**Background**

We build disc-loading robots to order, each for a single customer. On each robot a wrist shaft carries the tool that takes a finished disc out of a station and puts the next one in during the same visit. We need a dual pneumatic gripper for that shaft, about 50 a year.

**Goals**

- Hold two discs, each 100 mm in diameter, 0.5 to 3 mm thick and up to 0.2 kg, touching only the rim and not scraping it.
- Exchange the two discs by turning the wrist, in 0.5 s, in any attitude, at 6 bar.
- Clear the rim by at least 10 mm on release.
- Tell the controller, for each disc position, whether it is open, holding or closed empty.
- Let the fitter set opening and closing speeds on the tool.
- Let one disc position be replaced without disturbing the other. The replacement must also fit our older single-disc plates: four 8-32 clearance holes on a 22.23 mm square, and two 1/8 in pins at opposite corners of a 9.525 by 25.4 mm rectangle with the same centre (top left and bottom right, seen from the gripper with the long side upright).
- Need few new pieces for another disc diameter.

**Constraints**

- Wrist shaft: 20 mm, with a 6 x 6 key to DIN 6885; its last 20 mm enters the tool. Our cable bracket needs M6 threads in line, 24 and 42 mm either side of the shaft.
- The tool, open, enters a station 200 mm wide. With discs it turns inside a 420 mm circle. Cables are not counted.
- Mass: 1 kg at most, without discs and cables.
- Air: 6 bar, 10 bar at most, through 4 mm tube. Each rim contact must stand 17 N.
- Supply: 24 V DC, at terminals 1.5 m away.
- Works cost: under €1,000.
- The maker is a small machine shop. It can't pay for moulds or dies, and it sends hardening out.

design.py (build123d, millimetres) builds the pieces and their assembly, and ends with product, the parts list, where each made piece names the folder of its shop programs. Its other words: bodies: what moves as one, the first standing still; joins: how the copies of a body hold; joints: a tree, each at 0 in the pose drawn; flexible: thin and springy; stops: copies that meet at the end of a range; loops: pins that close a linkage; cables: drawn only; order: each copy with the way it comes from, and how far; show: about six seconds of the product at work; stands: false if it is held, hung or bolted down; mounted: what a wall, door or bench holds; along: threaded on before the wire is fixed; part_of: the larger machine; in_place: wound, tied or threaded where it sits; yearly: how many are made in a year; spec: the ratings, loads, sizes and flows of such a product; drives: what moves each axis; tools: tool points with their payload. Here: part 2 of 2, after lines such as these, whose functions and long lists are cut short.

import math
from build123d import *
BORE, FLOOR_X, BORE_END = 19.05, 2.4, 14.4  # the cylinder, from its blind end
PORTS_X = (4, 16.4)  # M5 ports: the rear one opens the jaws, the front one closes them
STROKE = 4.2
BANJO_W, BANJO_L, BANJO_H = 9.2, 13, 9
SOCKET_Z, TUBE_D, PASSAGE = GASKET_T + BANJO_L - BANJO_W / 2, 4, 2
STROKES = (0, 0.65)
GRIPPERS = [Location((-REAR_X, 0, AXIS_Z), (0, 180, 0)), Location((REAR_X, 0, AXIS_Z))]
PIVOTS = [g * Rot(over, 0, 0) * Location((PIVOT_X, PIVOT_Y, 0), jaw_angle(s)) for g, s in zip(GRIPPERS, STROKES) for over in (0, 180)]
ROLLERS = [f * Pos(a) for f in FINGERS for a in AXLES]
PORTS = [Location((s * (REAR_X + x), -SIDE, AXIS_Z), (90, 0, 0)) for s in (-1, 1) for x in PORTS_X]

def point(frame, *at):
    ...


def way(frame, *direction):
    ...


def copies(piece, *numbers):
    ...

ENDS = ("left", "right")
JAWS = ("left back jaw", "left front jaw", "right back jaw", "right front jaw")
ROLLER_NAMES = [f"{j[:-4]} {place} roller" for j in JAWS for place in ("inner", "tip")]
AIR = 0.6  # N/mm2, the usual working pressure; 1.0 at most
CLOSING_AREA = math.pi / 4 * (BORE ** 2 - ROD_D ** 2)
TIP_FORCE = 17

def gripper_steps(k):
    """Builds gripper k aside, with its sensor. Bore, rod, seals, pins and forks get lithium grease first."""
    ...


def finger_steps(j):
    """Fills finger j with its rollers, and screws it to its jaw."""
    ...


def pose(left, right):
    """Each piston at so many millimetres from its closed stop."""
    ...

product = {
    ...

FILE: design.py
    "order": [
        {"put": ["Mount-1"]},
        {"put": ["Set screw-1"], "from": [0, -1, 0], "travel": 10},
        {"put": copies("Locating pin", 1, 2, 3, 4), "from": [0, -1, 0], "travel": 15},
        *gripper_steps(0), *gripper_steps(1),
        {"put": ["@gripper 1"], "from": [0, -1, 0], "travel": 45},
        {"put": copies("Body screw", 1, 2), "from": [0, 1, 0], "travel": 15},
        {"put": ["@gripper 2"], "path": [[0, -6, 0], [60, 0, 0]]},
        {"put": copies("Body screw", 3, 4), "from": [0, 1, 0], "travel": 15},
        *[step for n in range(1, 5) for step in (
            {"put": copies("Port gasket", n), "from": [0, -1, 0], "travel": 35},
            {"put": [f"Flow control banjo-{n}", f"Flow control valve-{n}"], "from": [0, -1, 0], "travel": 35})],
        {"put": copies("Dust cap", 1, 2, 3, 4), "from": [0, 0, 1], "travel": 10},
        *[step for j in range(4) for step in finger_steps(j)],
        {"put": ["Label-1"], "from": [0, 0, 1], "travel": 15},
        {"put": copies("Cable tie", 1, 2, 3, 4), "in_place": "tied"},
    ],
    "show": [
        {"move": pose(STROKE, STROKES[1]), "seconds": 0.8},
        {"move": {**pose(STROKES[1], STROKES[1]), **{name: 90 for name in ROLLER_NAMES[:4]}}, "seconds": 1},
        {"move": pose(STROKES[1], STROKE), "seconds": 0.8},
        {"move": {**pose(STROKES[1], 0), **{name: 90 for name in ROLLER_NAMES[4:]}}, "seconds": 1},
        {"move": pose(STROKE, STROKE), "seconds": 1.2},
        {"move": pose(*STROKES), "seconds": 1.2},
    ],
    "spec": {
        "grams": 750,
        "size": [338, None, None],
        "volts": 24,
        "loads": [{"in": f"Body-{n}", "bar": 10} for n in (1, 2)]
        + [{"on": f"Finger-{j + 1}", "newtons": TIP_FORCE, "way": way(PIVOTS[j], 0, 1, 0), "at": point(ROLLERS[2 * j + 1], 0, 0, 0)} for j in range(4)],
        "work": [{"drive": f"{end} piston", "by": "fluid", "out": JAWS[2 * k], "travel": 17, "newtons": 1800, "rated": round(AIR * CLOSING_AREA)} for k, end in enumerate(ENDS)],
        "flows": [{"of": "air", "bar": 10, "in": point(port, 0, BANJO_H - 3, SOCKET_Z), "out": point(GRIPPERS[k // 2], PORTS_X[k % 2], 0.5 - BORE / 2, 0), "bore": 1.2}
                  for k, port in enumerate(PORTS)],
    },
}
